We sell home gym equipment and want to add a free-standing squat rack with adjustable barbell supports. Customers train alone, so it must hold a loaded bar safely and adjust without help.

1. Volume: 5,000 racks a year. Cost aim: 90 euros ex works, packed.
2. Load: a 200 kg barbell, laid down and not dropped, on either of two pairs of supports. No permanent bend at 1.5 times that.
3. Upper supports: bar axis from 1.45 m or lower to 1.75 m or higher. Lower supports: resting surface from 0.75 m or lower to 1.0 m or higher. Steps of 60 mm at most.
4. The lower pair can be reset while a bar lies in the upper pair.
5. Distance between left and right supports: from 1.1 m or less to 1.35 m or more.
6. Barbell shafts are 25 to 32 mm in diameter.
7. Users strip one end at a time. A 20 kg bar with 90 kg on one end only, centred 750 mm from the bar's middle, must neither tip out of the upper supports nor tip the rack.
8. With 200 kg racked, a horizontal push of 250 N at the bar, toward or away from the lifter, must not tip the rack.
9. Storage for spare plates with 26 mm bores, in a stack at least 180 mm high on each side.
10. Hand force on any height lock: 45 N at most.
11. Room taken at any setting: 1.8 m wide, 1.2 m deep, 2.4 m high.
12. Mass: 38 kg at most.
13. It ships dismantled, with no piece over 1.4 m long, and goes together with hand spanners.
14. Daily use at home, including unheated garages, for ten years. It must not mark floors.

---

**Loads and layout**

1. **What one side carries.** 200 kg is 1,962 N. At 1.5 times that, shared by two sides, each side carries 1,472 N. With 90 kg on one end and supports 1,000 mm apart, the far end lifts with (90 × 250 − 20 × 500) / 1,000 = 12.5 kg, or 123 N. The near side then carries 122.5 kg, or 1,202 N, which the 1,472 N covers. The push adds 125 N a side.

2. **Two side frames, tied at the floor behind the bar.** A four-post cage is the alternative. Four 2 m posts in 50 × 50 × 1.5 mm tube weigh 18 kg, against 10 kg for the two posts and columns chosen here, and the mass limit rules that out. The crossbar lies 365 mm behind the posts, so the lifter's floor stays clear.

3. **Height in two lengths.** A single post up to a 1.75 m bar breaks the 1.4 m packing limit. A 45 mm square column, 852 mm long to the middle of its sloping top, therefore telescopes in a 50 mm square post of 1,197 mm. The post's 1.5 mm wall leaves a 47 mm bore, with 2 mm for tolerance, weld seam and coat. An acetal collar at the mouth closes the play to 0.8 mm before coating.

**Holding two heights independently**

4. **A bent pin locks the column.** A second spring pin would need a plunger, spring, guide, housing and handle. One bent 10 mm rod does the job, and the cost aim decides for it. It passes through both walls of post and column, so the post bears 1,472 / (2 × 10 × 1.5) = 49 MPa. There are 14 settings, 50 mm apart. Eleven use a front-to-back hole in the post and the other three a side-to-side hole.

5. **The lower arm rides outside the post.** On the column, it would move with the upper support. On a 60 mm sleeve with acetal bushes, it has its own 11 holes. A sprung 10 mm plunger locks it. The plunger also reaches into the column's 13 mm holes, but the bent pin's cone lifts the column 1 mm clear of it, so the arm can be reset under a racked bar.

6. **The arm.** The arm is 50 × 50 × 2 mm tube, 115 mm long, with a strut below and a rubber pad on top. Its end plate stands 37 mm above the pad and stops the bar rolling off.

**Keeping the bar in and the rack upright**

7. **Cradle and hook.** A vee of 5 mm S355 seats every shaft about 30 mm in front of the post's axis. A tall backstop guides the bar in. An 8 mm rod hook swings over the shaft and holds the 123 N lift.

8. **Floor tubes.** Each is 100 × 50 × 1.5 mm and 1,030 mm long, reaching 342 mm toward the lifter and 688 mm the other way. With the bar at its highest, 1,944 mm, tipping toward the lifter takes 1,962 × (342 − 30) / 1,944 = 315 N. The other way takes 725 N.

9. **Uprights bolt on.** Post and two 45 degree braces are welded to a U-shaped saddle, 420 mm long, that straddles the floor tube. Three cross bolts and two upright bolts hold it. A loose spacer round each upright bolt takes the clamping force through the hollow tube.

10. **Width.** An 800 mm centre bar slides in a sleeve on each frame. A knob enters one of six holes a side, 50 mm apart, and clamps the bar. At the widest setting 100 mm of bar remains in each sleeve.

**Making 5,000 a year**

- Tubes: stock sections, sawn and drilled in jigs. Posts, arms, slider sleeves and centre bar are S355; floor tubes, columns and braces are S235.
- Flanges, backing plates, end plates and struts: blanked. One blank serves both as flange and as backing plate.
- Saddles: pierced, blanked and bent. Cradles: blanked and pressed, so no wall may lean inward.
- Hooks and bent pins: CNC-bent rod, zinc plated.
- Plungers: cold headed, hardened and zinc plated. Knob stems and guide nuts: turned and zinc plated. Threaded bosses, plunger housings and peg slugs: turned and tapped from bar. Springs: coiled.
- Weldments: MIG welded in jigs, then powder coated. Hollow ends closed by welds get drain notches or vent holes.
- Feet and peg plugs (TPE), collars and bushes (acetal), handles (PA6-GF30) and knob grips (PP): injection moulded with draft and even walls. One collar fits both posts and width sleeves.
- Pads: pressed and cured in natural rubber.
- Labels: self-adhesive polyester film, printed and die-cut.
- Bought: M10 bolts (ten × 130, four × 70, two × 20 mm), 24 washers, 14 M10 and two M6 lock nuts, four sprung button clips.

**Putting it together**

1. Fit feet, peg plugs, crossbar collars, bushes, pads, labels and button clips to the coated pieces.
2. Bolt the pegs from below, then the width sleeves with their backing plates.
3. Slide the centre bar into both sleeves, pressing its buttons in at the mouths and again, with a bent pin's tip, at the holes they snap into. Screw in the knobs.
4. Drop in the spacers, seat the saddles and bolt them.
5. Slide the arm sleeves over the posts, then snap on the post collars, which keep them there.
6. Insert the columns, pressing their buttons in the same way, then the ready-built pull pins.
7. Fit the bent pins, the hooks and their nuts.

**Check against the brief**

1. Cost: not costed, which must be done from suppliers' prices before release. Stock tube, the bent-rod locks, the shared blank and the shared collar serve it.
2. Load: to be tested. On the cradle path, worked stresses are about 104 MPa in the cradle (S355) and 40 MPa in the floor tube (S235). A local peak at one sharp corner of the arm is estimated at 245 MPa, above the 235 at which S235 yields, so the arms are S355 like the posts, 245 against 355. The test must settle that estimate and the bushes, which are only 1.1 to 1.3 mm thick.
3. Heights: met. Bar axis 1.29 to 1.94 m; pads 0.665 to 1.165 m; steps of 50 mm. At three cradle heights the bent pin blocks the arm's top hole, and the pads then reach 1.115 m.
4. Independent reset: met, as the bent pin holds the loaded column 1 mm clear of the pull pin.
5. Width: met, 1.0 to 1.5 m.
6. Shafts: met by the vee, not yet shown for the hook. The hook's tip clears a 32 mm shaft by only about 0.7 mm, which bending tolerance and coat can use up, so it needs a trial on coated parts, and a wider bend if it catches.
7. One-sided load: met by calculation, with the hooks closed. With supports less than about 1.23 m apart, an open hook lets the bar tip out, so the label must also say to close them. The far end rises about 25 to 35 mm before the hook holds it, and the hook then bends at about 100 MPa. About the outer treads, bar and rack hold with 30 kg·m against 19.
8. Push: met, 315 N at the worst height.
9. Plates: met. The pegs are 25 mm tube and stand 202 mm above the floor tube, plus a 3 mm cap.
10. Hand force: to be tested. The pull pin's spring needs 37 N, and friction from the arm's weight on the pin comes on top, as does the column's unless the user lifts it off. Only 8 N is left for that; if it is too little, the spring must be softer. The bent pin is estimated at up to 36 N.
11. Room: met, 1,627 × 1,078 × 2,125 mm at the largest settings.
12. Mass: met by estimate, 36.3 kg, to be confirmed by weighing a rack. The floor tubes are lightly stressed, so their wall is 1.5 mm: at 2 mm they would weigh 2 × 1.03 m × 1.1 kg/m = 2.3 kg more, and the rack would miss the limit at 38.6 kg. How the thinner wall takes the cross bolts' clamping needs a trial.
13. Packing: met. The longest piece is the upright, 1,247 mm. Spanners suffice.
14. Life and floors: to be tested. Steel is coated or plated, and the feet hold the bolt heads about 3 mm off the floor.

Trade-offs, of which I accept the first, guard against the second and have yet to settle the third:

- At the top setting only 170 mm of column stays in the post, and the cradle can rock about 12 mm in all.
- Column and centre bar slide on past their last setting. Pulled right out, a column or frame could fall on the user, so both have sprung buttons near their ends. These snap into the post's front hole and a hole in the width sleeve, with 84 mm of column or 70 mm of bar still inside.
- While the bent pin is out, the user must hold the column. If the arm is set below the column's end, nothing else does. A slip can crush a hand, so a label says to set the arm with its pull pin in the column before drawing the bent pin. It is on each arm sleeve, which would rub it off the post. It also forbids racking a bar until the bent pin is back through the post: forgotten, it leaves the bar on the pull pins, where pulling one drops it. That case still needs a load trial, which holds up the release. The drop stays open too, as a label can't prevent it: the pull pin needs a lock against it, or the buyer must be asked whether the label is enough.

design.py (build123d, millimetres) builds the pieces and their assembly, and ends with product, the parts list, where each made piece names the folder of its shop programs. Its other words: bodies: what moves as one, the first standing still; joins: how the copies of a body hold; joints: a tree, each at 0 in the pose drawn; stops: copies that meet at the end of a range; springs: their two ends; order: each copy with the way it comes from, and how far; show: about six seconds of the product at work; carries: the load of its use; yearly: how many are made in a year; spec: the ratings, loads, sizes and flows of such a product.

FILE: design.py
"""Adjustable squat rack: two braced posts on floor tubes, joined by a telescopic crossbar."""
from math import radians, sin, sqrt, tan

from build123d import *


# Stock and common sizes
TUBE, INNER_TUBE, SLIDER = 50, 45, 60  # the three square tubes that slide in each other
WALL, THICK_WALL, INSIDE_R = 2, 3, 1  # welded tube to EN 10305-5
THIN_WALL = 1.5  # leaves 2 of play in posts and width sleeves for tolerance, bow, seam and coat
TUBE_R, THIN_R, SLIDER_R = WALL + INSIDE_R, THIN_WALL + INSIDE_R, THICK_WALL + INSIDE_R
PLATE_R = 6
PITCH = 50  # of all three rows of setting holes
PIN, PIN_HOLE = 10, 11
NOTCH = 10  # half-round drains at welded tube ends
SKIN, THIN_SKIN, RIB, ROOT_R, DRAFT = 2.5, 2, 1.5, 0.8, 0.5  # mouldings
LAND, RING_R, RING_H = 2.5, 1.2, 0.6  # seats without draft, and the rings of push fits
STUD_HOLE, STUD_IN = 6.5, 12.5  # from a tube's end, for the snaps of collars and bushes
STUD, CATCH = 5.5, 0.8
PLAY, SLIP = 0.8, 0.4  # across a sliding tube before its coat, and in a seat that is only pushed together
CHAMFER, FINE_PITCH, WELD = 1, 1.5, 2  # turned pieces, and the leg of a weld
SPAN = 1000  # post to post

# ISO 4017 bolts, ISO 7089 washers and ISO 7040 lock nuts
M10, M10_PITCH, M10_HOLE, M10_FLATS, M10_HEAD = 10, 1.5, 11, 16, 6.4
M6, M6_FLATS = 6, 10
CROSS_BOLT, SADDLE_BOLT, PEG_BOLT = 130, 70, 20  # long enough to pass the locking rings
WASHER, WASHER_D, WASHER_BORE = 2, 20, 10.5
M10_NUT, M6_NUT = (8.4, 11.4), (5.2, 7)  # height of the hexagon, and with the ring

# Floor tube, feet and peg; y runs from the post toward the arm
FLOOR_W, FLOOR_H, FLOOR_FRONT, FLOOR_REAR = 100, 50, -688, 342
FOOT_DEPTH, TOE, TOE_ANGLE = 50, 14, 20
TREAD_H, TREAD_W, TREAD_L, TREAD_PITCH, TREADS = 7, 3.5, 64, 9, 9  # keep the bolt heads off the floor
FOOT_STRETCH = 1.015  # at its mouth; the draft adds to it further in
PEG, PEG_L, PEG_Y = 25, 250, -490  # takes standard 1 inch weight plates
PEG_HOLE, SLUG, SLUG_L = 26, PEG - 2 * THIN_WALL - SLIP, 12
PLUG_CAP = 3
PLUG_L, PLUG_RINGS = 14, (4, 7, 10)

# Crossbar
CROSS_Y, SLEEVE_L = -365, 395
FLANGE_L, FLANGE_PITCH, FLANGE_T = 120, 45, 5  # thickness
KNOB_X, BOSS, BOSS_H = 130, 30, 20
BAR_L, BAR_HOLES = 800, 6
COLLAR_L, COLLAR_LIP, RIM, RIM_H = 25, 5, 53, 2.5
WINDOW = 8.5  # a gap in the lip above each stud
KNOB, KNOB_H, KNOB_TOP, KNOB_DISC = 58, 25, 50, 3
FLUTES, FLUTE_R, FLUTE_DEPTH = 8, 9, 2.5
STEM, STEM_HOLE, STEM_TIP, STEM_HEAD, STEM_NECK, STEM_NECK_L = 16, 17, 6, 12, 13, 4  # M16 x 1.5

# Upright
SADDLE_L, SADDLE_H, SADDLE_PITCH, HOLD_DOWN_Y = 420, 50, 195, 110
SADDLE_T, SADDLE_R, SADDLE_PLAY = 4, 3, 1  # the cross bolts draw the play out
SPACER, SPACER_HOLE = 16, 16.5  # dropped in round each upright bolt, whose head has no plate under it
BRACE_H, BRACE_REACH = 25, 175
POST_L, POST_HOLES, POST_TOP_HOLE, POST_FRONT_HOLE = 1197, 11, 1053, 1148

# Column and cradle; heights run from the middle of the column's 45 degree top
COLUMN_HOLE, COLUMN_TOP_HOLE = 13, -177
COLUMN_HOLES = 14
RAISED = 5 * PITCH  # above the lowest setting
LIFT = 1  # pushed through the post, the U pin carries the column so far clear of the plunger
CRADLE_W, CRADLE_CORNER, CRADLE_T = 50, 8, 5  # thickness
BACK_Y, BACK_TOP, VEE_Y, LIP_Y, LIP_TOP, LIP_ANGLE = -38, 182, 26, 57, 17, 30
CRADLE_R = 13  # outside of the bends
BEAD_W, BEAD_H = 20, 3

# Hooks and U pins
HOOK, HOOK_LEAN = 8, 19
HOOK_OUT, HOOK_REACH, HOOK_SPAN = 36, 50, 60
HOOK_HOLE, HOOK_THREAD, HOOK_PLAY = 8.5, 9, 0.5  # the nut seats on the step of the M6 end
U_OUT, U_POINT, U_LEG, U_TAIL = 33, 40, 40, 25
U_TIP, U_TIP_ANGLE = 6, 30  # the cone that lifts the column
HOOK_RADII = (15, 12, 12)  # the wide first bend is the shoulder opposite the nut
U_RADII = (PIN, PIN, PIN)  # on the rod's centre line, and clear of holes and slider

# Slider; heights run from the pull pin
SLIDER_L = 125
BUSH_L, BUSH_SEAT, SEAT_TAPER = 22, 10, 1.2  # tapered as the loaded slider leans, so that the post lies flat on it
ARM_L, ARM_Z = 115, 21
VENT, VENT_Y = 6.5, 40
END_H, END_R, END_T = 90, 8, 3
STRUT_W, STRUT_T, STRUT_L, STRUT_ANGLE = 45, 4, 90, 30
PAD_W, PAD_T = 48, 3
PAD_L = ARM_L - 3 * WELD  # lies between the welds
PAD_RIBS, PAD_GROOVE = 16, 1  # count and depth

# Pull pin; lengths run from the slider's face
BARREL, BARREL_L = 28, 37
GUIDE_HEAD, GUIDE_HEAD_L = 25, 7
GUIDE, GUIDE_L, GUIDE_FLATS, GUIDE_BORE, RELIEF_L = 20, 22, 22, 10.5, 2  # M20 x 1.5
BARREL_THREAD, POCKET, POCKET_L = 25, 15.5, 15  # the spring lies in the guide nut's pocket
NOSE_L, SEAT, SEAT_L = 15, 17.5, 3
SHANK, SHANK_PITCH, SHANK_BLANK, SHANK_CORE, SHANK_THREAD, RUN_OUT = 8, 1.25, 7.2, 6.8, 16, 3  # M8
SPRING, SPRING_WIRE, SPRING_COILS, SPRING_FREE = 14, 1.2, 6, 37  # 17 N at rest, 37 N pulled
HANDLE_W, HANDLE_T, HANDLE_L, HANDLE_GAP, HUB, HUB_L = 60, 15, 26, 1, 14, 5
HORN, HORN_T, FINGER_R = 13, 6, 17

# Sprung button clips, which stop column and centre bar before they pull out, and the label
CLIP_IN = 35  # from a tube's end to the button
CLIP_T, CLIP_W, CLIP_R, CLIP_UP, CLIP_DOWN = 0.8, 10, 5, 8, 25  # the last two run from the button
BUTTON, BUTTON_L, BUTTON_HOLE, BUTTON_IN = 8, 7, 9, 1  # drawn pressed in, with only its tip in the hole
LABEL_W, LABEL_H, LABEL_T = 48, 80, 0.2

# Worked out
SIDES = (("Left", -1, 1), ("Right", 1, 2))  # name, sign of x, number of its copies
FLOOR_Z = TREAD_H + SKIN + FLOOR_H / 2
POST_Z = FLOOR_Z + FLOOR_H / 2 + SADDLE_T
BAR_Z = FLOOR_Z - PLAY / 2  # the knobs press it onto the collars' lips
SADDLE_W = FLOOR_W + SADDLE_PLAY + 2 * SADDLE_T
SADDLE_YS = (-SADDLE_PITCH, 0, SADDLE_PITCH)
FLANGE_YS = (CROSS_Y - FLANGE_PITCH, CROSS_Y + FLANGE_PITCH)
HOLD_DOWN_YS = (-HOLD_DOWN_Y, HOLD_DOWN_Y)
FLANGE_X = SPAN / 2 - FLOOR_W / 2 - FLANGE_T
BOSS_AT = FLANGE_X - KNOB_X
BAR_XS = [s * (KNOB_X + k * PITCH) for s in (-1, 1) for k in range(BAR_HOLES)]
STEM_L = (TUBE - INNER_TUBE) / 2 + KNOB_TOP - KNOB_DISC
BRACE_L = BRACE_REACH * sqrt(2)
POST_ZS = [POST_TOP_HOLE - k * PITCH for k in range(POST_HOLES)]
COLUMN_ZS = [COLUMN_TOP_HOLE - k * PITCH for k in range(COLUMN_HOLES)]
COLUMN_L = PITCH / 2 - COLUMN_ZS[-1]  # it ends midway between two holes of the post, and covers neither
# The U pin locks each of the 14 settings through both walls of post and column: the lowest and the ten highest
# by the post's front hole, and all but the lowest by its cross hole, which the slider covers only in its top position.
POST_CROSS_HOLE = POST_TOP_HOLE + PITCH + LIFT  # meets the column's side holes
HIGH_ZS = COLUMN_ZS[RAISED // PITCH - 1:]  # their front holes lie inside the post
COLUMN_FRONT_ZS = [z + POST_FRONT_HOLE - POST_TOP_HOLE - LIFT for z in (COLUMN_TOP_HOLE, *HIGH_ZS)]
SLIDER_Z = POST_Z + POST_TOP_HOLE - (PIN_HOLE - PIN) / 2  # the plunger lies in the post's hole
COLUMN_Z = SLIDER_Z - (COLUMN_HOLE - PIN) / 2 + RAISED - COLUMN_TOP_HOLE  # the column hangs on it until it is locked
COLLAR_TOP = POST_Z + POST_L + COLLAR_LIP
BOTTOM = LIFT / 2 - RAISED  # the column's stop, where the plunger still finds its holes open
HOOK_Z = COLLAR_TOP + M6_FLATS / 2 - COLUMN_Z - BOTTOM  # there the hook's nut lands on the collar
U_PIN_Z = COLUMN_Z + COLUMN_ZS[1]  # parked above the collar; it goes through the post before a barbell is racked
HOOK_NUT_X = INNER_TUBE / 2 + HOOK_PLAY
STUD_Z = SLIDER_L / 2 - STUD_IN
STROKE = BARREL_L - GUIDE_L - SEAT_L
SPRING_L = POCKET_L + STROKE
HANDLE_AT = BARREL_L + GUIDE_HEAD_L + HANDLE_GAP
THREAD_AT = HANDLE_AT + RELIEF_L
PLUNGER_END = HANDLE_AT + RUN_OUT + SHANK_THREAD
HANDLE_THREAD = RUN_OUT + SHANK_THREAD + RELIEF_L
RELIEF = GUIDE - 1.5 * FINE_PITCH

# Travels of the settings
KNOB_TURN, KNOB_OFF, U_TURN, U_DRAW, HOOK_SHUT = 5 * 360, 15 * 360, 45, 80, 220
U_SEAT, U_REST = TUBE / 2 + U_RADII[0] - U_OUT, 6  # slide and turn of the U pin when it hangs round the post
SQUAT = POST_Z + POST_CROSS_HOLE - (PIN_HOLE - PIN) / 2 - U_PIN_Z
WIDEST = (BAR_HOLES - 1) * PITCH
SLIDER_RANGE = [POST_Z + BRACE_REACH + SLIDER_L / 2 + SKIN - SLIDER_Z, COLLAR_TOP - COLLAR_L - SLIDER_L / 2 - SKIN - SLIDER_Z]
COLUMN_RANGE = [BOTTOM, (COLUMN_HOLES - 1) * PITCH - RAISED + LIFT]

UP = (Align.CENTER, Align.CENTER, Align.MIN)


def box_section(width, height, wall=WALL):
    with BuildSketch() as section:
        RectangleRounded(width, height, wall + INSIDE_R)
        RectangleRounded(width - 2 * wall, height - 2 * wall, INSIDE_R, mode=Mode.SUBTRACT)
    return section.sketch


def round_tube(diameter, wall, length):
    with BuildPart() as tube:
        Cylinder(diameter / 2, length, align=UP)
        Hole(diameter / 2 - wall)
    return tube.part


def bent_rod(corners, diameter, radii):
    with BuildPart() as rod:
        with BuildLine() as path:
            FilletPolyline(corners, radius=radii)
        with BuildSketch(Plane(corners[0], z_dir=Vector(corners[1]) - corners[0])):
            Circle(diameter / 2)
        sweep(path=path.wire())
    return rod.part


def snap_stud():
    """Reaches past a tube's wall at x = 0; ramped toward +z, square toward -z."""
    with BuildPart() as stud:
        with BuildSketch(Plane.YZ):
            Circle(STUD / 2)
        extrude(amount=STUD / 5, both=True)
        split(bisect_by=Plane((CATCH / 2, 0, 0), z_dir=(-STUD, 0, -CATCH)))
    return stud.part


def make_floor_tube():
    with BuildPart() as tube:
        extrude(Plane.XZ.offset(-FLOOR_REAR) * box_section(FLOOR_W, FLOOR_H, THIN_WALL), FLOOR_REAR - FLOOR_FRONT)
        with Locations(Plane.YZ), Locations([(y, 0) for y in SADDLE_YS + FLANGE_YS]):
            Hole(M10_HOLE / 2)
        with Locations([(0, y) for y in (PEG_Y, *HOLD_DOWN_YS)]):
            Hole(M10_HOLE / 2)
        with Locations((0, PEG_Y, FLOOR_H / 2)):
            Hole(PEG_HOLE / 2, THIN_WALL)
        with Locations([(0, y, FLOOR_H / 2) for y in HOLD_DOWN_YS]):
            Hole(SPACER_HOLE / 2, THIN_WALL)
    return tube.part


def make_foot():
    """Pushed over the tube's end at z = 0; the toe points up z and the sole faces -y."""
    toe = Plane(Pos(Z=TOE) * Rot(X=-TOE_ANGLE))
    mouth = Plane.XY.offset(-FOOT_DEPTH)
    with BuildPart() as foot:
        with BuildSketch(mouth):
            RectangleRounded(FLOOR_W + 2 * SKIN, FLOOR_H + 2 * SKIN, SKIN)
        extrude(amount=FOOT_DEPTH + 2 * TOE, taper=DRAFT)
        split(bisect_by=toe, keep=Keep.BOTTOM)
        with BuildSketch(mouth), Locations((0, TREAD_H / 2 + SKIN / 4 - FLOOR_Z)), GridLocations(TREAD_PITCH, 0, TREADS, 1):
            Rectangle(TREAD_W, TREAD_H + SKIN / 2)
        extrude(amount=TREAD_L, taper=DRAFT)
        with BuildPart(mode=Mode.SUBTRACT):
            with BuildSketch(mouth) as bore:
                RectangleRounded(FLOOR_W / FOOT_STRETCH, FLOOR_H / FOOT_STRETCH, THIN_R)
            extrude(amount=FOOT_DEPTH + 2 * TOE, taper=DRAFT)
            split(bisect_by=toe.offset(-SKIN), keep=Keep.BOTTOM)
            with BuildSketch(), GridLocations(3 * TREAD_PITCH, 0, 3, 1):  # ribs in the toe stop the tube
                Rectangle(RIB, FLOOR_H)
            extrude(amount=2 * TOE, taper=-DRAFT, mode=Mode.SUBTRACT)
        with BuildSketch(mouth.offset(FOOT_DEPTH / 4)):  # grip ring
            RectangleRounded(FLOOR_W, FLOOR_H, THIN_R)
            offset(bore.sketch_local, -RING_H, mode=Mode.SUBTRACT)
        extrude(amount=LAND)
    return foot.part


def make_peg():
    return round_tube(PEG, THIN_WALL, PEG_L)


def make_peg_slug():
    with BuildPart() as slug:
        Cylinder(SLUG / 2, SLUG_L, align=UP)
        chamfer(slug.edges().sort_by(Axis.Z)[-1], WELD)
        Hole(M10 / 2)
    return slug.part


def make_peg_plug():
    with BuildPart() as plug:
        Cylinder(PEG / 2, PLUG_CAP, align=UP)
        fillet(plug.edges().sort_by(Axis.Z)[-1], THIN_SKIN)
        with BuildSketch():
            Circle(SLUG / 2)
        extrude(amount=-PLUG_L, taper=DRAFT)
        chamfer(plug.edges().sort_by(Axis.Z)[0], CHAMFER)
        with Locations([(0, 0, -z) for z in PLUG_RINGS]):
            Torus(SLUG / 2 + RING_H - RING_R, RING_R)
        with BuildSketch(Plane.XY.offset(-PLUG_L)):
            Circle(SLUG / 2 - THIN_SKIN)
        extrude(amount=PLUG_L, taper=2 * DRAFT, mode=Mode.SUBTRACT)
        fillet(plug.edges(Select.LAST).sort_by(Axis.Z)[-1], ROOT_R)
    return plug.part


def make_flange():
    with BuildPart() as flange:
        with BuildSketch():
            RectangleRounded(FLANGE_L, FLOOR_H, PLATE_R)
        extrude(amount=FLANGE_T)
        with GridLocations(FLANGE_PITCH, 0, 3, 1):
            Hole(M10_HOLE / 2)
    return flange.part


def make_width_sleeve():
    with BuildPart() as sleeve:
        extrude(Plane.YZ * box_section(TUBE, TUBE, THIN_WALL), SLEEVE_L)
        with Locations((BOSS_AT, 0, TUBE / 2)):
            Hole(STEM_HOLE / 2, THIN_WALL)
        with Locations(Plane.XZ), Locations((SLEEVE_L - CLIP_IN, 0)):  # catches the centre bar's button
            Hole(PIN_HOLE / 2)
        with Locations(Plane.XZ), Locations((SLEEVE_L - STUD_IN, 0)):
            Hole(STUD_HOLE / 2)
    return sleeve.part


def make_boss():
    with BuildPart() as boss:
        Cylinder(BOSS / 2, BOSS_H, align=UP)
        chamfer(boss.edges().sort_by(Axis.Z)[-1], CHAMFER)
        Hole(STEM / 2)
    return boss.part


def make_centre_bar():
    with BuildPart() as bar:
        extrude(Plane.YZ * box_section(INNER_TUBE, INNER_TUBE, THICK_WALL), BAR_L / 2, both=True)
        with Locations(Plane.XZ.offset(INNER_TUBE / 2)), GridLocations(BAR_L - 2 * CLIP_IN, 0, 2, 1):
            Hole(BUTTON_HOLE / 2, THICK_WALL)
        with Locations([(x, 0, INNER_TUBE / 2) for x in BAR_XS]):
            Hole(PIN_HOLE / 2, THICK_WALL)
    return bar.part


def stud_windows():
    """Opens the collar above both studs, so that the mould draws straight off their square faces."""
    with BuildPart() as windows:
        with BuildSketch(Plane.XY.offset(-STUD_IN)):
            Rectangle(TUBE + PLAY, STUD_HOLE)
        with BuildSketch(Plane.XY.offset(COLLAR_LIP)):
            Rectangle(TUBE + PLAY + SLIP, WINDOW)
        loft()
    return windows.part


def make_collar():
    """Pushed over the tube's mouth at z = 0 until two studs snap in; its lip guides the inner tube."""
    socket = TUBE + SLIP
    with BuildPart() as collar:
        with BuildSketch(Plane.XY.offset(COLLAR_LIP - COLLAR_L)):
            RectangleRounded(socket + 2 * SKIN, socket + 2 * SKIN, TUBE_R)
        extrude(amount=COLLAR_L - RIM_H, taper=DRAFT)
        with BuildSketch():
            RectangleRounded(RIM, RIM, TUBE_R + SKIN)
        extrude(amount=COLLAR_LIP)
        fillet(collar.edges().group_by(Axis.Z)[-1], RIM_H / 2)
        with BuildSketch(Plane.XY.offset(-LAND)) as seat:
            RectangleRounded(socket, socket, THIN_R)
        extrude(amount=LAND, mode=Mode.SUBTRACT)
        extrude(seat.sketch, -COLLAR_L, taper=-DRAFT, mode=Mode.SUBTRACT)
        with BuildSketch():
            RectangleRounded(INNER_TUBE + PLAY, INNER_TUBE + PLAY, TUBE_R)
        extrude(amount=COLLAR_LIP, taper=-DRAFT, mode=Mode.SUBTRACT)
        add(stud_windows(), mode=Mode.SUBTRACT)
        with PolarLocations(TUBE / 2, 2), Locations(Pos(Z=-STUD_IN) * Rot(Y=180)):
            add(snap_stud())
    return collar.part


def make_knob_stem():
    """The shoulder at z = 0 clamps the centre bar; the knurled head and its neck key the grip."""
    with BuildPart() as stem:
        Cylinder(STEM / 2, STEM_L, align=UP)
        chamfer(stem.edges().sort_by(Axis.Z)[0], CHAMFER)
        with BuildSketch():
            Circle(PIN / 2)
        extrude(amount=-STEM_TIP)
        chamfer(stem.edges().sort_by(Axis.Z)[0], CHAMFER)
        with BuildSketch(Plane.XY.offset(STEM_L - STEM_HEAD)):
            Circle(STEM / 2)
            Circle(STEM_NECK / 2, mode=Mode.SUBTRACT)
        extrude(amount=-STEM_NECK_L, mode=Mode.SUBTRACT)
    return stem.part


def make_knob_grip():
    """Built crown down: the stem's end lies on the disc at z = 0."""
    with BuildPart() as grip:
        with BuildSketch():
            Circle(KNOB / 2)
        extrude(amount=-KNOB_DISC)
        fillet(grip.edges().sort_by(Axis.Z)[0], CHAMFER)
        with BuildSketch() as skirt:
            Circle(KNOB / 2)
            with PolarLocations(KNOB / 2 + FLUTE_R - FLUTE_DEPTH, FLUTES):
                Circle(FLUTE_R, mode=Mode.SUBTRACT)
        extrude(amount=KNOB_H - KNOB_DISC, taper=2 * DRAFT)
        with BuildSketch():  # cored out between hub, ribs and skirt
            offset(skirt.sketch, -SKIN)
            Circle(STEM / 2 + KNOB_DISC, mode=Mode.SUBTRACT)
            with PolarLocations(KNOB / 4, FLUTES):
                Rectangle(KNOB / 2, RIB, mode=Mode.SUBTRACT)
        extrude(amount=KNOB_H, taper=-DRAFT, mode=Mode.SUBTRACT)
        fillet(grip.edges(Select.LAST).group_by(Axis.Z)[0], ROOT_R)
        add(Pos(Z=STEM_L) * Rot(X=180) * make_knob_stem(), mode=Mode.SUBTRACT)
    return grip.part


def make_saddle():
    """The origin lies on the floor tube's axis, under the post."""
    top = FLOOR_H / 2 + SADDLE_T
    with BuildPart() as saddle:
        with BuildSketch(Plane.XZ), Locations((0, top - SADDLE_H)):
            RectangleRounded(SADDLE_W, 2 * SADDLE_H, SADDLE_R + SADDLE_T)
            RectangleRounded(SADDLE_W - 2 * SADDLE_T, 2 * (SADDLE_H - SADDLE_T), SADDLE_R, mode=Mode.SUBTRACT)
        extrude(amount=SADDLE_L / 2, both=True)
        split(bisect_by=Plane.XY.offset(top - SADDLE_H))
        fillet(saddle.edges().filter_by(Axis.X).group_by(Axis.Z)[0], PLATE_R)
        with Locations(Plane.YZ), Locations([(y, 0) for y in SADDLE_YS]):
            Hole(M10_HOLE / 2)
        with Locations([(0, y) for y in HOLD_DOWN_YS]):
            Hole(M10_HOLE / 2)
    return saddle.part


def make_spacer():
    return round_tube(SPACER, WALL, FLOOR_H - THIN_WALL)


def make_post():
    with BuildPart() as post:
        extrude(box_section(TUBE, TUBE, THIN_WALL), POST_L)
        with Locations(Plane.YZ.offset(TUBE / 2)), Locations([(0, z) for z in POST_ZS]):
            Hole(PIN_HOLE / 2, THIN_WALL)
        with Locations(Plane.YZ), Locations((0, POST_CROSS_HOLE)):
            Hole(PIN_HOLE / 2)
        with Locations(Plane.XZ), Locations((0, POST_FRONT_HOLE)):
            Hole(PIN_HOLE / 2)
        with Locations(Plane.YZ), Locations((0, POST_L - STUD_IN)):
            Hole(STUD_HOLE / 2)
        with Locations(Plane.XZ):
            Hole(NOTCH / 2)
    return post.part


def make_brace():
    """Its long outer face lies on z = 0."""
    with BuildPart() as brace:
        extrude(Plane.XZ * Pos(0, -BRACE_H / 2) * box_section(TUBE, BRACE_H, THIN_WALL), BRACE_L, both=True)
        for end in (-1, 1):
            split(bisect_by=Plane((0, end * BRACE_L / 2, 0), z_dir=(0, -end, 1)))
        with GridLocations(0, BRACE_L, 1, 2):
            Hole(NOTCH / 2)
    return brace.part

def make_column():
    with BuildPart() as column:
        extrude(Plane.XY.offset(-COLUMN_L) * box_section(INNER_TUBE, INNER_TUBE), COLUMN_L + INNER_TUBE)
        split(bisect_by=Plane((0, 0, 0), z_dir=(0, -1, -1)))
        with Locations(Plane.YZ), Locations([(0, z) for z in COLUMN_ZS]):
            Hole(COLUMN_HOLE / 2)
        with Locations(Plane.YZ), Locations((0, HOOK_Z)):
            Hole(HOOK_HOLE / 2)
        with Locations(Plane.XZ), Locations([(0, z) for z in COLUMN_FRONT_ZS]):
            Hole(COLUMN_HOLE / 2)
        with Locations(Plane.XZ.offset(INNER_TUBE / 2)), Locations((0, CLIP_IN - COLUMN_L)):  # its button catches in the post's front hole
            Hole(BUTTON_HOLE / 2, WALL)
        with Locations(Plane.XZ), Locations((0, INNER_TUBE / 2)):
            Hole(NOTCH / 2)
    return column.part


def stop_clip(bore):
    """A hairpin of spring strip in a tube of this bore; its back lies on y = 0 and its button faces -y."""
    front, back = BUTTON_L - BUTTON_IN - bore + CLIP_T / 2, -CLIP_T / 2
    with BuildPart() as clip:
        with BuildSketch(Plane.YZ):
            with BuildLine():
                FilletPolyline([(front, CLIP_UP), (front, -CLIP_DOWN), (back, -CLIP_DOWN), (back, CLIP_UP)], radius=CLIP_R)
            trace(line_width=CLIP_T)
        extrude(amount=CLIP_W / 2, both=True)
        with BuildSketch(Plane.XZ.offset(bore + BUTTON_IN - BUTTON_L)):
            Circle(BUTTON / 2)
        extrude(amount=BUTTON_L)
    return clip.part


def make_column_clip():
    return stop_clip(INNER_TUBE - 2 * WALL)


def make_bar_clip():
    return stop_clip(INNER_TUBE - 2 * THICK_WALL)


def cradle_corners(overrun=0):
    """Backstop, long slope, short slope and lip; the vee takes barbell shafts of 25 to 32."""
    knee = (LIP_Y - VEE_Y) * tan(radians(LIP_ANGLE)) - VEE_Y
    return [(BACK_Y, BACK_TOP + overrun), (BACK_Y, -BACK_Y), (VEE_Y, -VEE_Y), (LIP_Y, knee), (LIP_Y, LIP_TOP + overrun)]


def beaded_strip(corners, width):
    half = [(BEAD_W / 2 - BEAD_H, BEAD_H), (BEAD_W / 2, 0), (width / 2, 0)]
    with BuildPart() as strip:
        with BuildSketch(Plane(Pos(0, *corners[0]) * Pos(Y=CRADLE_T / 2))):
            with BuildLine():
                FilletPolyline([(-x, y) for x, y in reversed(half)] + half, radius=1.5 * BEAD_H)
            trace(line_width=CRADLE_T)
        with BuildLine(Plane.YZ) as path:
            FilletPolyline(corners, radius=CRADLE_R)
        sweep(path=path.wire())
    return strip.part


def make_cradle():
    with BuildPart() as cradle:
        add(beaded_strip(cradle_corners(), CRADLE_W))
        across = cradle.edges().filter_by(Axis.Y).group_by(Axis.X)
        fillet([e for e in across[0] + across[-1] if round(e.center().Z, 3) in (BACK_TOP, LIP_TOP)], CRADLE_CORNER)
    return cradle.part

def hook_corners(side):
    x = side * HOOK_OUT
    return [(-side * (HOOK_NUT_X + HOOK_THREAD), 0, 0), (x, 0, 0), (x, 0, -HOOK_REACH), (x, -HOOK_SPAN, -HOOK_REACH), (x, -HOOK_SPAN, 0)]


def stepped_hook(side):
    with BuildPart() as hook:
        add(bent_rod(hook_corners(side), HOOK, HOOK_RADII))
        with BuildSketch(Plane.YZ.offset(-side * HOOK_NUT_X)):
            Circle(HOOK)
            Circle(M6 / 2, mode=Mode.SUBTRACT)
        extrude(amount=-side * HOOK_THREAD, mode=Mode.SUBTRACT)
    return hook.part


def make_left_hook():
    return stepped_hook(-1)


def make_right_hook():
    return stepped_hook(1)


def u_pin_corners(side):
    """The free leg hangs against the column's front, and its tail reaches round the corner."""
    drop, tail = (INNER_TUBE + PIN) / 2, U_TAIL / sqrt(2)
    return [(-side * U_POINT, 0, 0), (side * U_OUT, 0, 0), (side * U_OUT, -drop, -drop),
            (-side * U_LEG, -drop, -drop), (-side * U_LEG, tail - drop, -tail - drop)]


def pointed_u_pin(side):
    with BuildPart() as pin:
        add(bent_rod(u_pin_corners(side), PIN, U_RADII))
        tip = pin.faces().filter_by(Plane.YZ)[0]
        chamfer(tip.edges(), (PIN - U_TIP) / 2, angle=90 - U_TIP_ANGLE, reference=tip)
    return pin.part


def make_left_u_pin():
    return pointed_u_pin(-1)


def make_right_u_pin():
    return pointed_u_pin(1)


def make_slider_sleeve():
    with BuildPart() as sleeve:
        extrude(box_section(SLIDER, SLIDER, THICK_WALL), SLIDER_L / 2, both=True)
        with Locations(Plane.YZ), GridLocations(0, 2 * STUD_Z, 1, 2):
            Hole(STUD_HOLE / 2)
        with Locations(Plane.YZ.offset(SLIDER / 2)):
            Hole(PIN_HOLE / 2, THICK_WALL)
    return sleeve.part


def make_slider_bush():
    """Its flange lies on the sleeve's end at z = 0, and two studs snap in."""
    body = SLIDER - 2 * THICK_WALL - SLIP
    with BuildPart() as bush:
        with BuildSketch():
            RectangleRounded(body, body, SLIDER_R)
        extrude(amount=BUSH_L, taper=DRAFT)
        with BuildSketch():
            RectangleRounded(SLIDER, SLIDER, SLIDER_R)
        extrude(amount=-SKIN)
        with BuildSketch(Plane.XY.offset(BUSH_SEAT)) as bore:
            RectangleRounded(TUBE + PLAY, TUBE + PLAY, THIN_R)
        extrude(amount=LAND, mode=Mode.SUBTRACT)
        extrude(Pos(Z=LAND) * bore.sketch, BUSH_L, taper=-DRAFT, mode=Mode.SUBTRACT)
        extrude(bore.sketch, -BUSH_SEAT - SKIN, taper=-SEAT_TAPER, mode=Mode.SUBTRACT)
        with PolarLocations(SLIDER / 2 - THICK_WALL, 2), Locations((0, 0, STUD_IN)):
            add(snap_stud())
    return bush.part


def make_arm():
    with BuildPart() as arm:
        extrude(Plane.XZ * box_section(TUBE, TUBE), -ARM_L)
        with Locations((0, VENT_Y, -TUBE / 2)):
            Hole(VENT / 2, WALL)
    return arm.part


def make_end_plate():
    with BuildPart() as plate:
        with BuildSketch() as outline:
            Rectangle(TUBE, END_H, align=(Align.CENTER, Align.MIN))
            fillet(outline.vertices().group_by(Axis.Y)[-1], END_R)
            fillet(outline.vertices().group_by(Axis.Y)[0], TUBE_R)
        extrude(amount=END_T)
    return plate.part


def make_strut():
    with BuildPart() as strut:
        with BuildSketch():
            RectangleRounded(STRUT_W, STRUT_L, STRUT_T / 2)
        extrude(amount=-STRUT_T)
    return strut.part


def make_pad():
    with BuildPart() as pad:
        with BuildSketch(Plane.XZ):
            Rectangle(PAD_W, PAD_T, align=(Align.CENTER, Align.MIN))
            with Locations((0, PAD_T)), GridLocations(PAD_W / PAD_RIBS, 0, PAD_RIBS - 1, 1):
                RegularPolygon(PAD_GROOVE, 4, mode=Mode.SUBTRACT)
        extrude(amount=PAD_L / 2, both=True)
    return pad.part


def make_label():
    with BuildPart() as label:
        with BuildSketch():
            RectangleRounded(LABEL_W, LABEL_H, PLATE_R)
        extrude(amount=LABEL_T)
    return label.part


def make_barrel():
    with BuildPart() as barrel:
        Cylinder(BARREL / 2, BARREL_L, align=UP)
        chamfer(barrel.edges().sort_by(Axis.Z)[-1], CHAMFER)
        Hole((GUIDE - FINE_PITCH) / 2)
        with Locations((0, 0, BARREL_L)):
            Hole(GUIDE / 2, BARREL_THREAD)
    return barrel.part


def plunger_profile(end=SHANK):
    """Nose, spring seat (at z = 0), which ends the stroke both ways, the handle's shoulder, and the threaded end."""
    steps = [(0, -NOSE_L), (PIN - 2 * CHAMFER, -NOSE_L), (PIN, 2 * CHAMFER - NOSE_L), (PIN, 0), (SEAT, 0), (SEAT, SEAT_L), (PIN, SEAT_L),
             (PIN, HANDLE_AT), (SHANK_BLANK, HANDLE_AT), (SHANK_BLANK, THREAD_AT), (end, THREAD_AT + SHANK_PITCH / 2),
             (end, PLUNGER_END - CHAMFER), (SHANK - 2 * CHAMFER, PLUNGER_END), (0, PLUNGER_END)]
    return [(d / 2, z) for d, z in steps]


def make_plunger():
    with BuildPart() as plunger:
        with BuildSketch(Plane.XZ):
            Polygon(plunger_profile(), align=None)
        revolve()
    return plunger.part


def make_spring():
    return round_tube(SPRING, SPRING_WIRE, SPRING_L)


def make_guide_nut():
    """Its head lies on the barrel's end at z = 0."""
    with BuildPart() as nut:
        with Locations((0, 0, -GUIDE_L)):
            Cylinder(GUIDE / 2, GUIDE_L - RELIEF_L, align=UP)
            Cylinder(RELIEF / 2, GUIDE_L, align=UP)
        chamfer(nut.edges().sort_by(Axis.Z)[0], CHAMFER)
        with BuildSketch():
            Circle(GUIDE_HEAD / 2)
            Rectangle(GUIDE_HEAD, GUIDE_FLATS, mode=Mode.INTERSECT)
        extrude(amount=GUIDE_HEAD_L)
        with Locations(Pos(Z=-GUIDE_L) * Rot(X=180)):
            CounterBoreHole(GUIDE_BORE / 2, POCKET / 2, POCKET_L)
    return nut.part


def make_handle():
    """The hub's face lies on y = 0, and the horns curve back for two fingers."""
    with BuildPart() as handle:
        with BuildSketch() as outline:
            with BuildLine():
                Line((0, HUB_L), (HANDLE_T / 2, HUB_L))
                RadiusArc((HANDLE_T / 2, HUB_L), (HANDLE_W / 2, HORN), FINGER_R)
                Line((HANDLE_W / 2, HORN), (HANDLE_W / 2, HORN + HORN_T))
                mirror(about=Plane.YZ)
                ThreePointArc((HANDLE_W / 2, HORN + HORN_T), (0, HANDLE_L), (-HANDLE_W / 2, HORN + HORN_T))
            make_face()
        extrude(amount=HANDLE_T / 2, taper=2 * DRAFT)
        mirror(about=Plane.XY)
        with BuildSketch(Plane.XZ):
            Circle(HUB / 2)
        extrude(amount=-2 * HUB_L)
        with BuildSketch(Plane.XY.offset(-HANDLE_T / 2)):  # cored out from below
            offset(outline.sketch, -THIN_SKIN)
            Rectangle(HUB, 2 * HANDLE_L, mode=Mode.SUBTRACT)
        extrude(amount=HANDLE_T - SKIN, taper=DRAFT, mode=Mode.SUBTRACT)
        with Locations(Plane.XZ):
            CounterBoreHole(SHANK / 2, (SHANK + SLIP) / 2, RUN_OUT, HANDLE_THREAD)
            Hole(SHANK_CORE / 2, HANDLE_L - SKIN)
    return handle.part


def at(side, x=0, y=0, z=0):
    """A place on one side of the rack; x runs inward from its post."""
    return Pos(side * (SPAN / 2 - x), y, z)


def inward(side, x=0, y=0, z=0):
    """The same place, with the piece's x turned inward."""
    return at(side, x, y, z) * Rot(Z=90 + 90 * side)


def across(side, x=0, y=0, z=0):
    """The same place, with the piece's z turned inward and its y up."""
    return inward(side, x, y, z) * Plane.YZ.location


def hexagon(flats, height):
    with BuildPart() as head:
        with BuildSketch():
            RegularPolygon(flats / 2, 6, major_radius=False)
        extrude(amount=height)
        with BuildPart(mode=Mode.INTERSECT) as corners:
            Cylinder(0.6 * flats, height, align=UP)
            chamfer(corners.edges().filter_by(GeomType.CIRCLE), 0.105 * flats)
    return head.part


def make_bolt(length):
    with BuildPart() as bolt:
        add(hexagon(M10_FLATS, M10_HEAD))
        with BuildSketch():
            Circle(M10 / 2)
        extrude(amount=-length)
    return bolt.part


def make_lock_nut(thread, flats, body, height):
    with BuildPart() as nut:
        add(hexagon(flats, body))
        with Locations((0, 0, body)):
            Cone(0.47 * flats, 0.4 * flats, height - body, align=UP)
        Hole(thread / 2)
    return nut.part


def make_washer():
    with BuildPart() as washer:
        Cylinder(WASHER_D / 2, WASHER, align=UP)
        Hole(WASHER_BORE / 2)
    return washer.part


if __name__ == "__main__":
    both = (-1, 1)
    cross_bolts = [(s, y, grip / 2) for s in both for ys, grip in ((FLANGE_YS, FLOOR_W + 2 * FLANGE_T), (SADDLE_YS, SADDLE_W)) for y in ys]
    hold_downs = [(s, y) for s in both for y in HOLD_DOWN_YS]
    underside, face = FLOOR_Z - FLOOR_H / 2, SLIDER / 2
    arm_z, arm_underside = SLIDER_Z + ARM_Z, SLIDER_Z + ARM_Z - TUBE / 2
    foot, collar, flange, brace, bush = make_foot(), make_collar(), make_flange(), make_brace(), make_slider_bush()
    washer, nut = make_washer(), make_lock_nut(M10, M10_FLATS, *M10_NUT)
    assembly = Compound(children=[
        *[at(s, z=FLOOR_Z) * make_floor_tube() for s in both],  # Floor tube
        *[at(s, 0, y, FLOOR_Z) * Rot(90, turn, 0) * foot for s in both for y, turn in ((FLOOR_FRONT, 0), (FLOOR_REAR, 180))],  # Foot
        *[at(s, 0, PEG_Y, underside + THIN_WALL) * make_peg() for s in both],  # Peg
        *[at(s, 0, PEG_Y, underside + THIN_WALL + SLUG_L) * Rot(X=180) * make_peg_slug() for s in both],  # Peg slug
        *[at(s, 0, PEG_Y, underside + THIN_WALL + PEG_L) * make_peg_plug() for s in both],  # Peg plug
        *[across(s, FLOOR_W / 2, CROSS_Y, FLOOR_Z) * flange for s in both],  # Flange
        *[across(s, -FLOOR_W / 2 - FLANGE_T, CROSS_Y, FLOOR_Z) * flange for s in both],  # Backing plate
        *[inward(s, FLOOR_W / 2 + FLANGE_T, CROSS_Y, FLOOR_Z) * make_width_sleeve() for s in both],  # Width sleeve
        *[Pos(s * KNOB_X, CROSS_Y, FLOOR_Z + TUBE / 2) * make_boss() for s in both],  # Boss
        *[across(s, FLOOR_W / 2 + FLANGE_T + SLEEVE_L, CROSS_Y, FLOOR_Z) * collar for s in both],  # Collar
        Pos(0, CROSS_Y, BAR_Z) * make_centre_bar(),  # Centre bar-1
        *[Pos(s * (BAR_L / 2 - CLIP_IN), CROSS_Y + INNER_TUBE / 2 - THICK_WALL, BAR_Z) * Rot(Y=-90 * s) * make_bar_clip() for s in both],  # Bar clip
        *[Pos(s * KNOB_X, CROSS_Y, BAR_Z + INNER_TUBE / 2) * make_knob_stem() for s in both],  # Knob stem
        *[Pos(s * KNOB_X, CROSS_Y, BAR_Z + INNER_TUBE / 2 + STEM_L) * Rot(X=180) * make_knob_grip() for s in both],  # Knob grip
        *[at(s, 0, y, underside + THIN_WALL) * make_spacer() for s, y in hold_downs],  # Spacer
        *[at(s, z=FLOOR_Z) * make_saddle() for s in both],  # Saddle
        *[inward(s, z=POST_Z) * make_post() for s in both],  # Post
        *[at(s, 0, end * (TUBE + BRACE_REACH) / 2, POST_Z + BRACE_REACH / 2) * Rot(X=-45 * end) * brace for s in both for end in (-1, 1)],  # Brace
        *[at(s, z=POST_Z + POST_L) * collar for s in both],  # Collar
        *[at(s, z=COLUMN_Z) * make_column() for s in both],  # Column
        *[at(s, 0, INNER_TUBE / 2 - WALL, COLUMN_Z - COLUMN_L + CLIP_IN) * make_column_clip() for s in both],  # Column clip
        *[at(s, z=COLUMN_Z) * make_cradle() for s in both],  # Cradle
        at(-1, z=COLUMN_Z + HOOK_Z) * Rot(X=HOOK_LEAN) * make_left_hook(),  # Left hook-1
        at(1, z=COLUMN_Z + HOOK_Z) * Rot(X=HOOK_LEAN) * make_right_hook(),  # Right hook-1
        at(-1, z=U_PIN_Z) * make_left_u_pin(),  # Left U pin-1
        at(1, z=U_PIN_Z) * make_right_u_pin(),  # Right U pin-1
        *[inward(s, z=SLIDER_Z) * make_slider_sleeve() for s in both],  # Slider sleeve
        *[at(s, z=SLIDER_Z) * Rot(X=turn) * Pos(Z=-SLIDER_L / 2) * bush for s in both for turn in (180, 0)],  # Slider bush
        *[at(s, 0, face, arm_z) * make_arm() for s in both],  # Arm
        *[at(s, 0, face + ARM_L + END_T, arm_underside) * Rot(X=90) * make_end_plate() for s in both],  # End plate
        *[at(s, 0, face, arm_underside - STRUT_L * sin(radians(STRUT_ANGLE))) * Rot(X=STRUT_ANGLE) * Pos(Y=STRUT_L / 2) * make_strut() for s in both],  # Strut
        *[at(s, 0, face + ARM_L / 2, arm_z + TUBE / 2) * make_pad() for s in both],  # Pad
        *[across(s, -face - LABEL_T, 0, SLIDER_Z) * make_label() for s in both],  # Label
        *[across(s, face, 0, SLIDER_Z) * make_barrel() for s in both],  # Barrel
        *[across(s, face, 0, SLIDER_Z) * make_plunger() for s in both],  # Plunger
        *[across(s, face + SEAT_L, 0, SLIDER_Z) * make_spring() for s in both],  # Spring
        *[across(s, face + BARREL_L, 0, SLIDER_Z) * make_guide_nut() for s in both],  # Guide nut
        *[inward(s, face + HANDLE_AT, 0, SLIDER_Z) * Rot(Z=-90) * make_handle() for s in both],  # Handle
        *[across(s, -half - WASHER, y, FLOOR_Z) * Rot(X=180) * make_bolt(CROSS_BOLT) for s, y, half in cross_bolts],  # Cross bolt
        *[at(s, 0, y, underside) * Rot(X=180) * make_bolt(SADDLE_BOLT) for s, y in hold_downs],  # Saddle bolt
        *[at(s, 0, PEG_Y, underside) * Rot(X=180) * make_bolt(PEG_BOLT) for s in both],  # Peg bolt
        *[across(s, half, y, FLOOR_Z) * washer for s, y, half in cross_bolts],  # Washer
        *[at(s, 0, y, POST_Z) * washer for s, y in hold_downs],  # Washer
        *[across(s, -half - WASHER, y, FLOOR_Z) * washer for s, y, half in cross_bolts],  # Washer
        *[across(s, half + WASHER, y, FLOOR_Z) * nut for s, y, half in cross_bolts],  # Lock nut
        *[at(s, 0, y, POST_Z + WASHER) * nut for s, y in hold_downs],  # Lock nut
        *[across(s, HOOK_NUT_X, 0, COLUMN_Z + HOOK_Z) * make_lock_nut(M6, M6_FLATS, *M6_NUT) for s in both],  # Hook nut
    ])


def named(n, *pieces):
    return [f"{piece}-{n}" for piece in pieces]


def put(copies, way, travel, **more):
    return {"put": copies, "from": way, "travel": travel, **more}


def group(name, first, *steps):
    return {"group": name, "steps": [{"put": first}, *steps]}


def nutted(numbers, way):
    return [put([f"{piece}-{k}" for k in numbers], way, 30) for piece in ("Washer", "Lock nut")]


def cross_bolted(numbers, s):
    """Heads outside. Washers 1 to 14 lie under the nuts of the same number, the others under the heads."""
    return [put([f"Washer-{14 + k}" for k in numbers], [s, 0, 0], 20),
            put([f"Cross bolt-{k}" for k in numbers], [s, 0, 0], CROSS_BOLT + WASHER), *nutted(numbers, [-s, 0, 0])]


def side_bodies(hand, s, n):
    pair, five = (2 * n - 1, 2 * n), range(5 * n - 4, 5 * n + 1)
    return {
        f"{hand} frame": named(n, "Floor tube", "Peg", "Peg slug", "Peg plug", "Peg bolt", "Flange", "Backing plate", "Width sleeve", "Boss", "Collar", "Saddle", "Post")
        + named(n + 2, "Collar")
        + [c for k in pair for c in named(k, "Foot", "Brace", "Spacer", "Saddle bolt") + named(10 + k, "Washer", "Lock nut")]
        + [c for k in five for c in named(k, "Cross bolt", "Washer", "Lock nut") + named(14 + k, "Washer")],
        f"{hand} knob": named(n, "Knob stem", "Knob grip"),
        f"{hand} slider": named(n, "Slider sleeve", "Arm", "End plate", "Strut", "Pad", "Label", "Barrel", "Spring", "Guide nut") + [f"Slider bush-{k}" for k in pair],
        f"{hand} plunger": named(n, "Plunger", "Handle"),
        f"{hand} column": named(n, "Column", "Cradle", "Column clip"),
        f"{hand} U pin": [f"{hand} U pin-1"],
        f"{hand} hook": [f"{hand} hook-1", f"Hook nut-{n}"],
    }

def side_joins(hand, s, n):
    welds = [("Peg slug", "Peg"), ("Flange", "Width sleeve"), ("Boss", "Width sleeve"), ("Post", "Saddle"), ("Cradle", "Column"),  # MIG
             ("Arm", "Slider sleeve"), ("End plate", "Arm"), ("Strut", "Arm"), ("Strut", "Slider sleeve"), ("Barrel", "Slider sleeve")]
    joins = [[*named(n, *seam), "weld"] for seam in welds]
    for k in (2 * n - 1, 2 * n):
        joins += [[f"Brace-{k}", f"Post-{n}", "weld"], [f"Brace-{k}", f"Saddle-{n}", "weld"],
                  [f"Foot-{k}", f"Floor tube-{n}", "press"], [f"Slider bush-{k}", f"Slider sleeve-{n}", "snap"]]
    return joins + [[*named(n, "Peg plug", "Peg"), "press"], [*named(n, "Collar", "Width sleeve"), "snap"], [f"Collar-{n + 2}", f"Post-{n}", "snap"],
                    [*named(n, "Knob grip", "Knob stem"), "overmould"], [*named(n, "Pad", "Arm"), "glue"],
                    [*named(n, "Label", "Slider sleeve"), "glue"], [*named(n, "Column clip", "Column"), "snap"], [f"Bar clip-{n}", "Centre bar-1", "snap"],
                    [*named(n, "Handle", "Plunger"), "glue"]]  # screwed to its shoulder with a thread locker for plastics


def side_joints(hand, s, n):
    """The knob frees the width and the plunger the slider. The plunger also holds the empty column while the U pin is moved; the U pin then carries it."""
    def joint(moves, kind, on, at, axis, **more):
        return {"name": f"{hand} {moves}", "type": kind, "on": on, "moves": f"{hand} {moves}", "at": at, "axis": axis, **more}

    x, frame, column, pulled = s * SPAN / 2, f"{hand} frame", f"{hand} column", {f"{hand} plunger": STROKE}
    return [
        # The three settings hold only at their holes. Past the last one the clips' buttons stop frame and column, which come out once these are pressed in
        joint("frame", "slide", "centre bar", [s * KNOB_X, CROSS_Y, FLOOR_Z], [s, 0, 0], range=[BAR_L / 2 - FLANGE_X, WIDEST], comes_out=True,
              after={f"{hand} knob": KNOB_TURN}, holds_by=[f"Knob stem-{n}", "Centre bar-1"]),
        # Tightened a tenth of a turn past 0, the knob also brings the bar's end down on the sleeve's floor
        joint("knob", "screw", frame, [s * KNOB_X, CROSS_Y, FLOOR_Z + TUBE / 2], [0, 0, 1], range=[0, KNOB_OFF], pitch=FINE_PITCH, comes_out=True),
        joint("slider", "slide", frame, [x, 0, SLIDER_Z], [0, 0, 1], range=SLIDER_RANGE, after=pulled, holds_by=named(n, "Plunger", "Post")),
        # The plunger also turns freely; its spring alone keeps it in, with no screw clamp
        joint("plunger", "slide", f"{hand} slider", [x - s * SLIDER / 2, 0, SLIDER_Z], [-s, 0, 0], range=[0, STROKE]),
        joint("column", "slide", frame, [x, 0, SLIDER_Z], [0, 0, 1], range=COLUMN_RANGE, comes_out=True,
              after={**pulled, f"{hand} U pin.turn": U_TURN, f"{hand} U pin.slide": U_DRAW}, holds_by=named(n, "Plunger", "Column")),
        # Both are swung by hand and lie by their weight: the U pin with its tail round the corner, the hook beside the column or on the barbell
        joint("U pin", "turn-slide", column, [x, 0, U_PIN_Z], [s, 0, 0], about=[-1, 0, 0], range={"turn": [0, 2 * U_TURN], "slide": [0, U_DRAW]}, comes_out=True,
              after={f"{hand} U pin.turn": U_TURN}, holds_by="hand"),
        joint("hook", "hinge", column, [x, 0, COLUMN_Z + HOOK_Z], [-1, 0, 0], holds_by="hand", posed=True),
    ]


def side_stops(hand, s, n):
    return [{"joint": f"{hand} {joint}", "at": value, "between": pair} for joint, value, pair in (
        ("frame", BAR_L / 2 - FLANGE_X, [f"Flange-{n}", "Centre bar-1"]),
        ("knob", 0, [f"Knob stem-{n}", "Centre bar-1"]),
        ("slider", SLIDER_RANGE[0], named(2 * n, "Slider bush", "Brace")),
        ("slider", SLIDER_RANGE[1], [f"Slider bush-{2 * n - 1}", f"Collar-{n + 2}"]),
        ("column", COLUMN_RANGE[0], [f"Hook nut-{n}", f"Collar-{n + 2}"]),
        ("plunger", 0, named(n, "Plunger", "Slider sleeve")),
        ("plunger", STROKE, named(n, "Plunger", "Guide nut")),
        ("U pin.turn", 0, [f"{hand} U pin-1", f"Column-{n}"]),
        ("U pin.turn", 2 * U_TURN, [f"{hand} U pin-1", f"Column-{n}"]))]

def side_order(hand, s, n):
    """Each weldment is coated before its plastics go on; then the frame is bolted from the floor up."""
    up, down, front, rear, outer, inner = [0, 0, 1], [0, 0, -1], [0, -1, 0], [0, 1, 0], [s, 0, 0], [-s, 0, 0]
    a, b = 2 * n - 1, 2 * n

    def fit(piece, way, travel=30, k=n, **more):
        return put(named(k, piece), way, travel, **more)

    return [
        group(f"peg-{n}", named(n, "Peg"), fit("Peg slug", down), fit("Peg plug", up)),
        group(f"sleeve-{n}", named(n, "Width sleeve"), fit("Flange", outer), fit("Boss", up), fit("Collar", inner)),
        group(f"upright-{n}", named(n, "Saddle"), fit("Post", up), fit("Brace", [0, -1, 1], k=a), fit("Brace", [0, 1, 1], k=b)),
        group(f"column-{n}", named(n, "Column"), fit("Cradle", up), fit("Column clip", down, 60)),
        group(f"slider-{n}", named(n, "Slider sleeve"), fit("Barrel", inner), fit("Arm", rear), fit("End plate", rear), fit("Strut", [0, 1, -1]),
              fit("Slider bush", up, k=a), fit("Slider bush", down, k=b), fit("Pad", up, 50), fit("Label", outer)),
        group(f"knob-{n}", named(n, "Knob stem"), fit("Knob grip", up)),  # moulded on the stem, not pushed on
        group(f"pull pin-{n}", named(n, "Plunger"), fit("Spring", inner, 70), fit("Guide nut", inner, 40), fit("Handle", inner)),
        group(f"base-{n}", named(n, "Floor tube"), fit("Foot", front, 60, a), fit("Foot", rear, 60, b), fit("@peg", up, 60), fit("Peg bolt", down),
              fit("@sleeve", inner), fit("Backing plate", outer), *cross_bolted((5 * n - 4, 5 * n - 3), s)),
        fit("Bar clip", outer, 60), fit("@base", outer, SLEEVE_L), fit("@knob", up, 40),
        put([f"Spacer-{a}", f"Spacer-{b}"], up, 60), fit("@upright", up, 60), *cross_bolted(range(5 * n - 2, 5 * n + 1), s),
        put([f"Saddle bolt-{a}", f"Saddle bolt-{b}"], down, 80), *nutted((10 + a, 10 + b), up),
        fit("@slider", up, 220), fit("Collar", up, k=n + 2), fit("@column", up, COLUMN_L), fit("@pull pin", inner, 60),
        fit(f"{hand} U pin", outer, U_DRAW, 1, turn={"at": [s * SPAN / 2, 0, U_PIN_Z], "axis": [-1, 0, 0], "angle": U_TURN}),
        fit(f"{hand} hook", outer, 60, 1), fit("Hook nut", inner),
    ]


def thread(male, d, pitch, start, end, axis=(0, 0, 1)):
    return {"threads": [{"male": male, "d": d, "pitch": pitch, "from": Vector(axis) * start, "to": Vector(axis) * end}]}


def made(material, finish, *names, **more):
    return {name: {"folder": name.lower().replace(" ", "_"), "material": material, "finish": finish, **more} for name in names}


STEEL, STRONG, PAINT, ZINC, GREY = "mild steel S235", "structural steel S355", "white paint", "zinc steel", "light grey plastic"
RATING = 200 * 9.81

product = {
    "name": "Adjustable squat rack",
    "yearly": 5000,
    "pieces": {
        **made(STEEL, PAINT, "Floor tube", "Peg", "Peg slug", "Width sleeve"),
        **made(STEEL, PAINT, "Saddle", "Brace", "Column", "End plate", "Strut"),
        **made(STRONG, PAINT, "Post", "Centre bar", "Cradle", "Slider sleeve", "Arm"),
        **made(STRONG, PAINT, "Flange", "Backing plate", folder="flange"),  # one blank; backing plates are coated loose, not after welding
        **made(STEEL, PAINT, "Boss", **thread(False, STEM, FINE_PITCH, 0, BOSS_H)),
        **made(STEEL, PAINT, "Barrel", **thread(False, GUIDE, FINE_PITCH, BARREL_L - BARREL_THREAD, BARREL_L)),
        **made(STEEL, ZINC, "Spacer", "Left U pin", "Right U pin"),
        **made(STRONG, ZINC, "Left hook", "Right hook"),
        **made("bolt steel 23MnB4", ZINC, "Plunger", **thread(True, SHANK, SHANK_PITCH, THREAD_AT, PLUNGER_END)),
        **made("free-cutting steel 11SMnPb30", ZINC, "Knob stem", **thread(True, STEM, FINE_PITCH, 0, STEM_L - STEM_HEAD - STEM_NECK_L)),
        **made("free-cutting steel 11SMnPb30", ZINC, "Guide nut", **thread(True, GUIDE, FINE_PITCH, -GUIDE_L, -RELIEF_L)),
        **made("spring steel", ZINC, "Spring"),
        **made("TPE", GREY, "Foot", "Peg plug"),
        **made("PP", GREY, "Knob grip"),
        **made("PET", GREY, "Label"),
        **made("acetal (POM)", GREY, "Collar", "Slider bush"),
        **made("PA6-GF30", GREY, "Handle", **thread(False, SHANK, SHANK_PITCH, RUN_OUT, HANDLE_THREAD, (0, 1, 0))),
        **made("rubber NR", "black rubber", "Pad"),
        "Cross bolt": {"bought": f"ISO4017 M10x{CROSS_BOLT}"},
        "Saddle bolt": {"bought": f"ISO4017 M10x{SADDLE_BOLT}"},
        "Peg bolt": {"bought": f"ISO4017 M10x{PEG_BOLT}"},
        "Washer": {"bought": "ISO7089 M10"},
        "Lock nut": {"bought": "ISO7040 M10"},
        "Hook nut": {"bought": "ISO7040 M6"},
        "Column clip": {"bought": f"tube spring clip with {BUTTON} mm button"},
        "Bar clip": {"bought": f"tube spring clip with {BUTTON} mm button"},  # the same clip, pressed a little narrower
    },
    "bodies": {"centre bar": ["Centre bar-1", "Bar clip-1", "Bar clip-2"], **side_bodies(*SIDES[0]), **side_bodies(*SIDES[1])},
    "joins": [join for side in SIDES for join in side_joins(*side)],
    "joints": [joint for side in SIDES for joint in side_joints(*side)],
    "stops": [stop for side in SIDES for stop in side_stops(*side)],
    "springs": [{"copy": f"Spring-{n}", "from": [f"{hand} slider", at(s, SLIDER / 2 + SEAT_L + SPRING_L, 0, SLIDER_Z).position],
                 "to": [f"{hand} plunger", at(s, SLIDER / 2 + SEAT_L, 0, SLIDER_Z).position]} for hand, s, n in SIDES],
    "order": [{"put": ["Centre bar-1"]}, *side_order(*SIDES[0]), *side_order(*SIDES[1])],
    "show": [{"move": {f"{hand} {joint}": value for hand, s, n in SIDES for joint, value in moves.items()}, "seconds": seconds} for moves, seconds in (
        ({"plunger": STROKE, "U pin.turn": U_TURN, "knob": KNOB_TURN}, 0.8),
        ({"U pin.slide": U_DRAW}, 0.5),
        ({"column": SQUAT, "slider": -PITCH, "frame": 2 * PITCH}, 1.3),
        ({"U pin.slide": U_SEAT, "knob": 0}, 0.8),  # through the post's cross hole
        ({"U pin.turn": U_REST}, 0.4),
        ({"slider": -5 * PITCH}, 1),  # the arms are set while the U pins carry the columns
        ({"plunger": 0, "hook": HOOK_SHUT}, 1.4))],
    "carries": [{"on": ["Cradle-1", "Cradle-2"], "newtons": RATING}, {"on": ["Pad-1", "Pad-2"], "newtons": RATING}],  # one or the other
    "spec": {"size": [1130, 1080, 1725]},
}
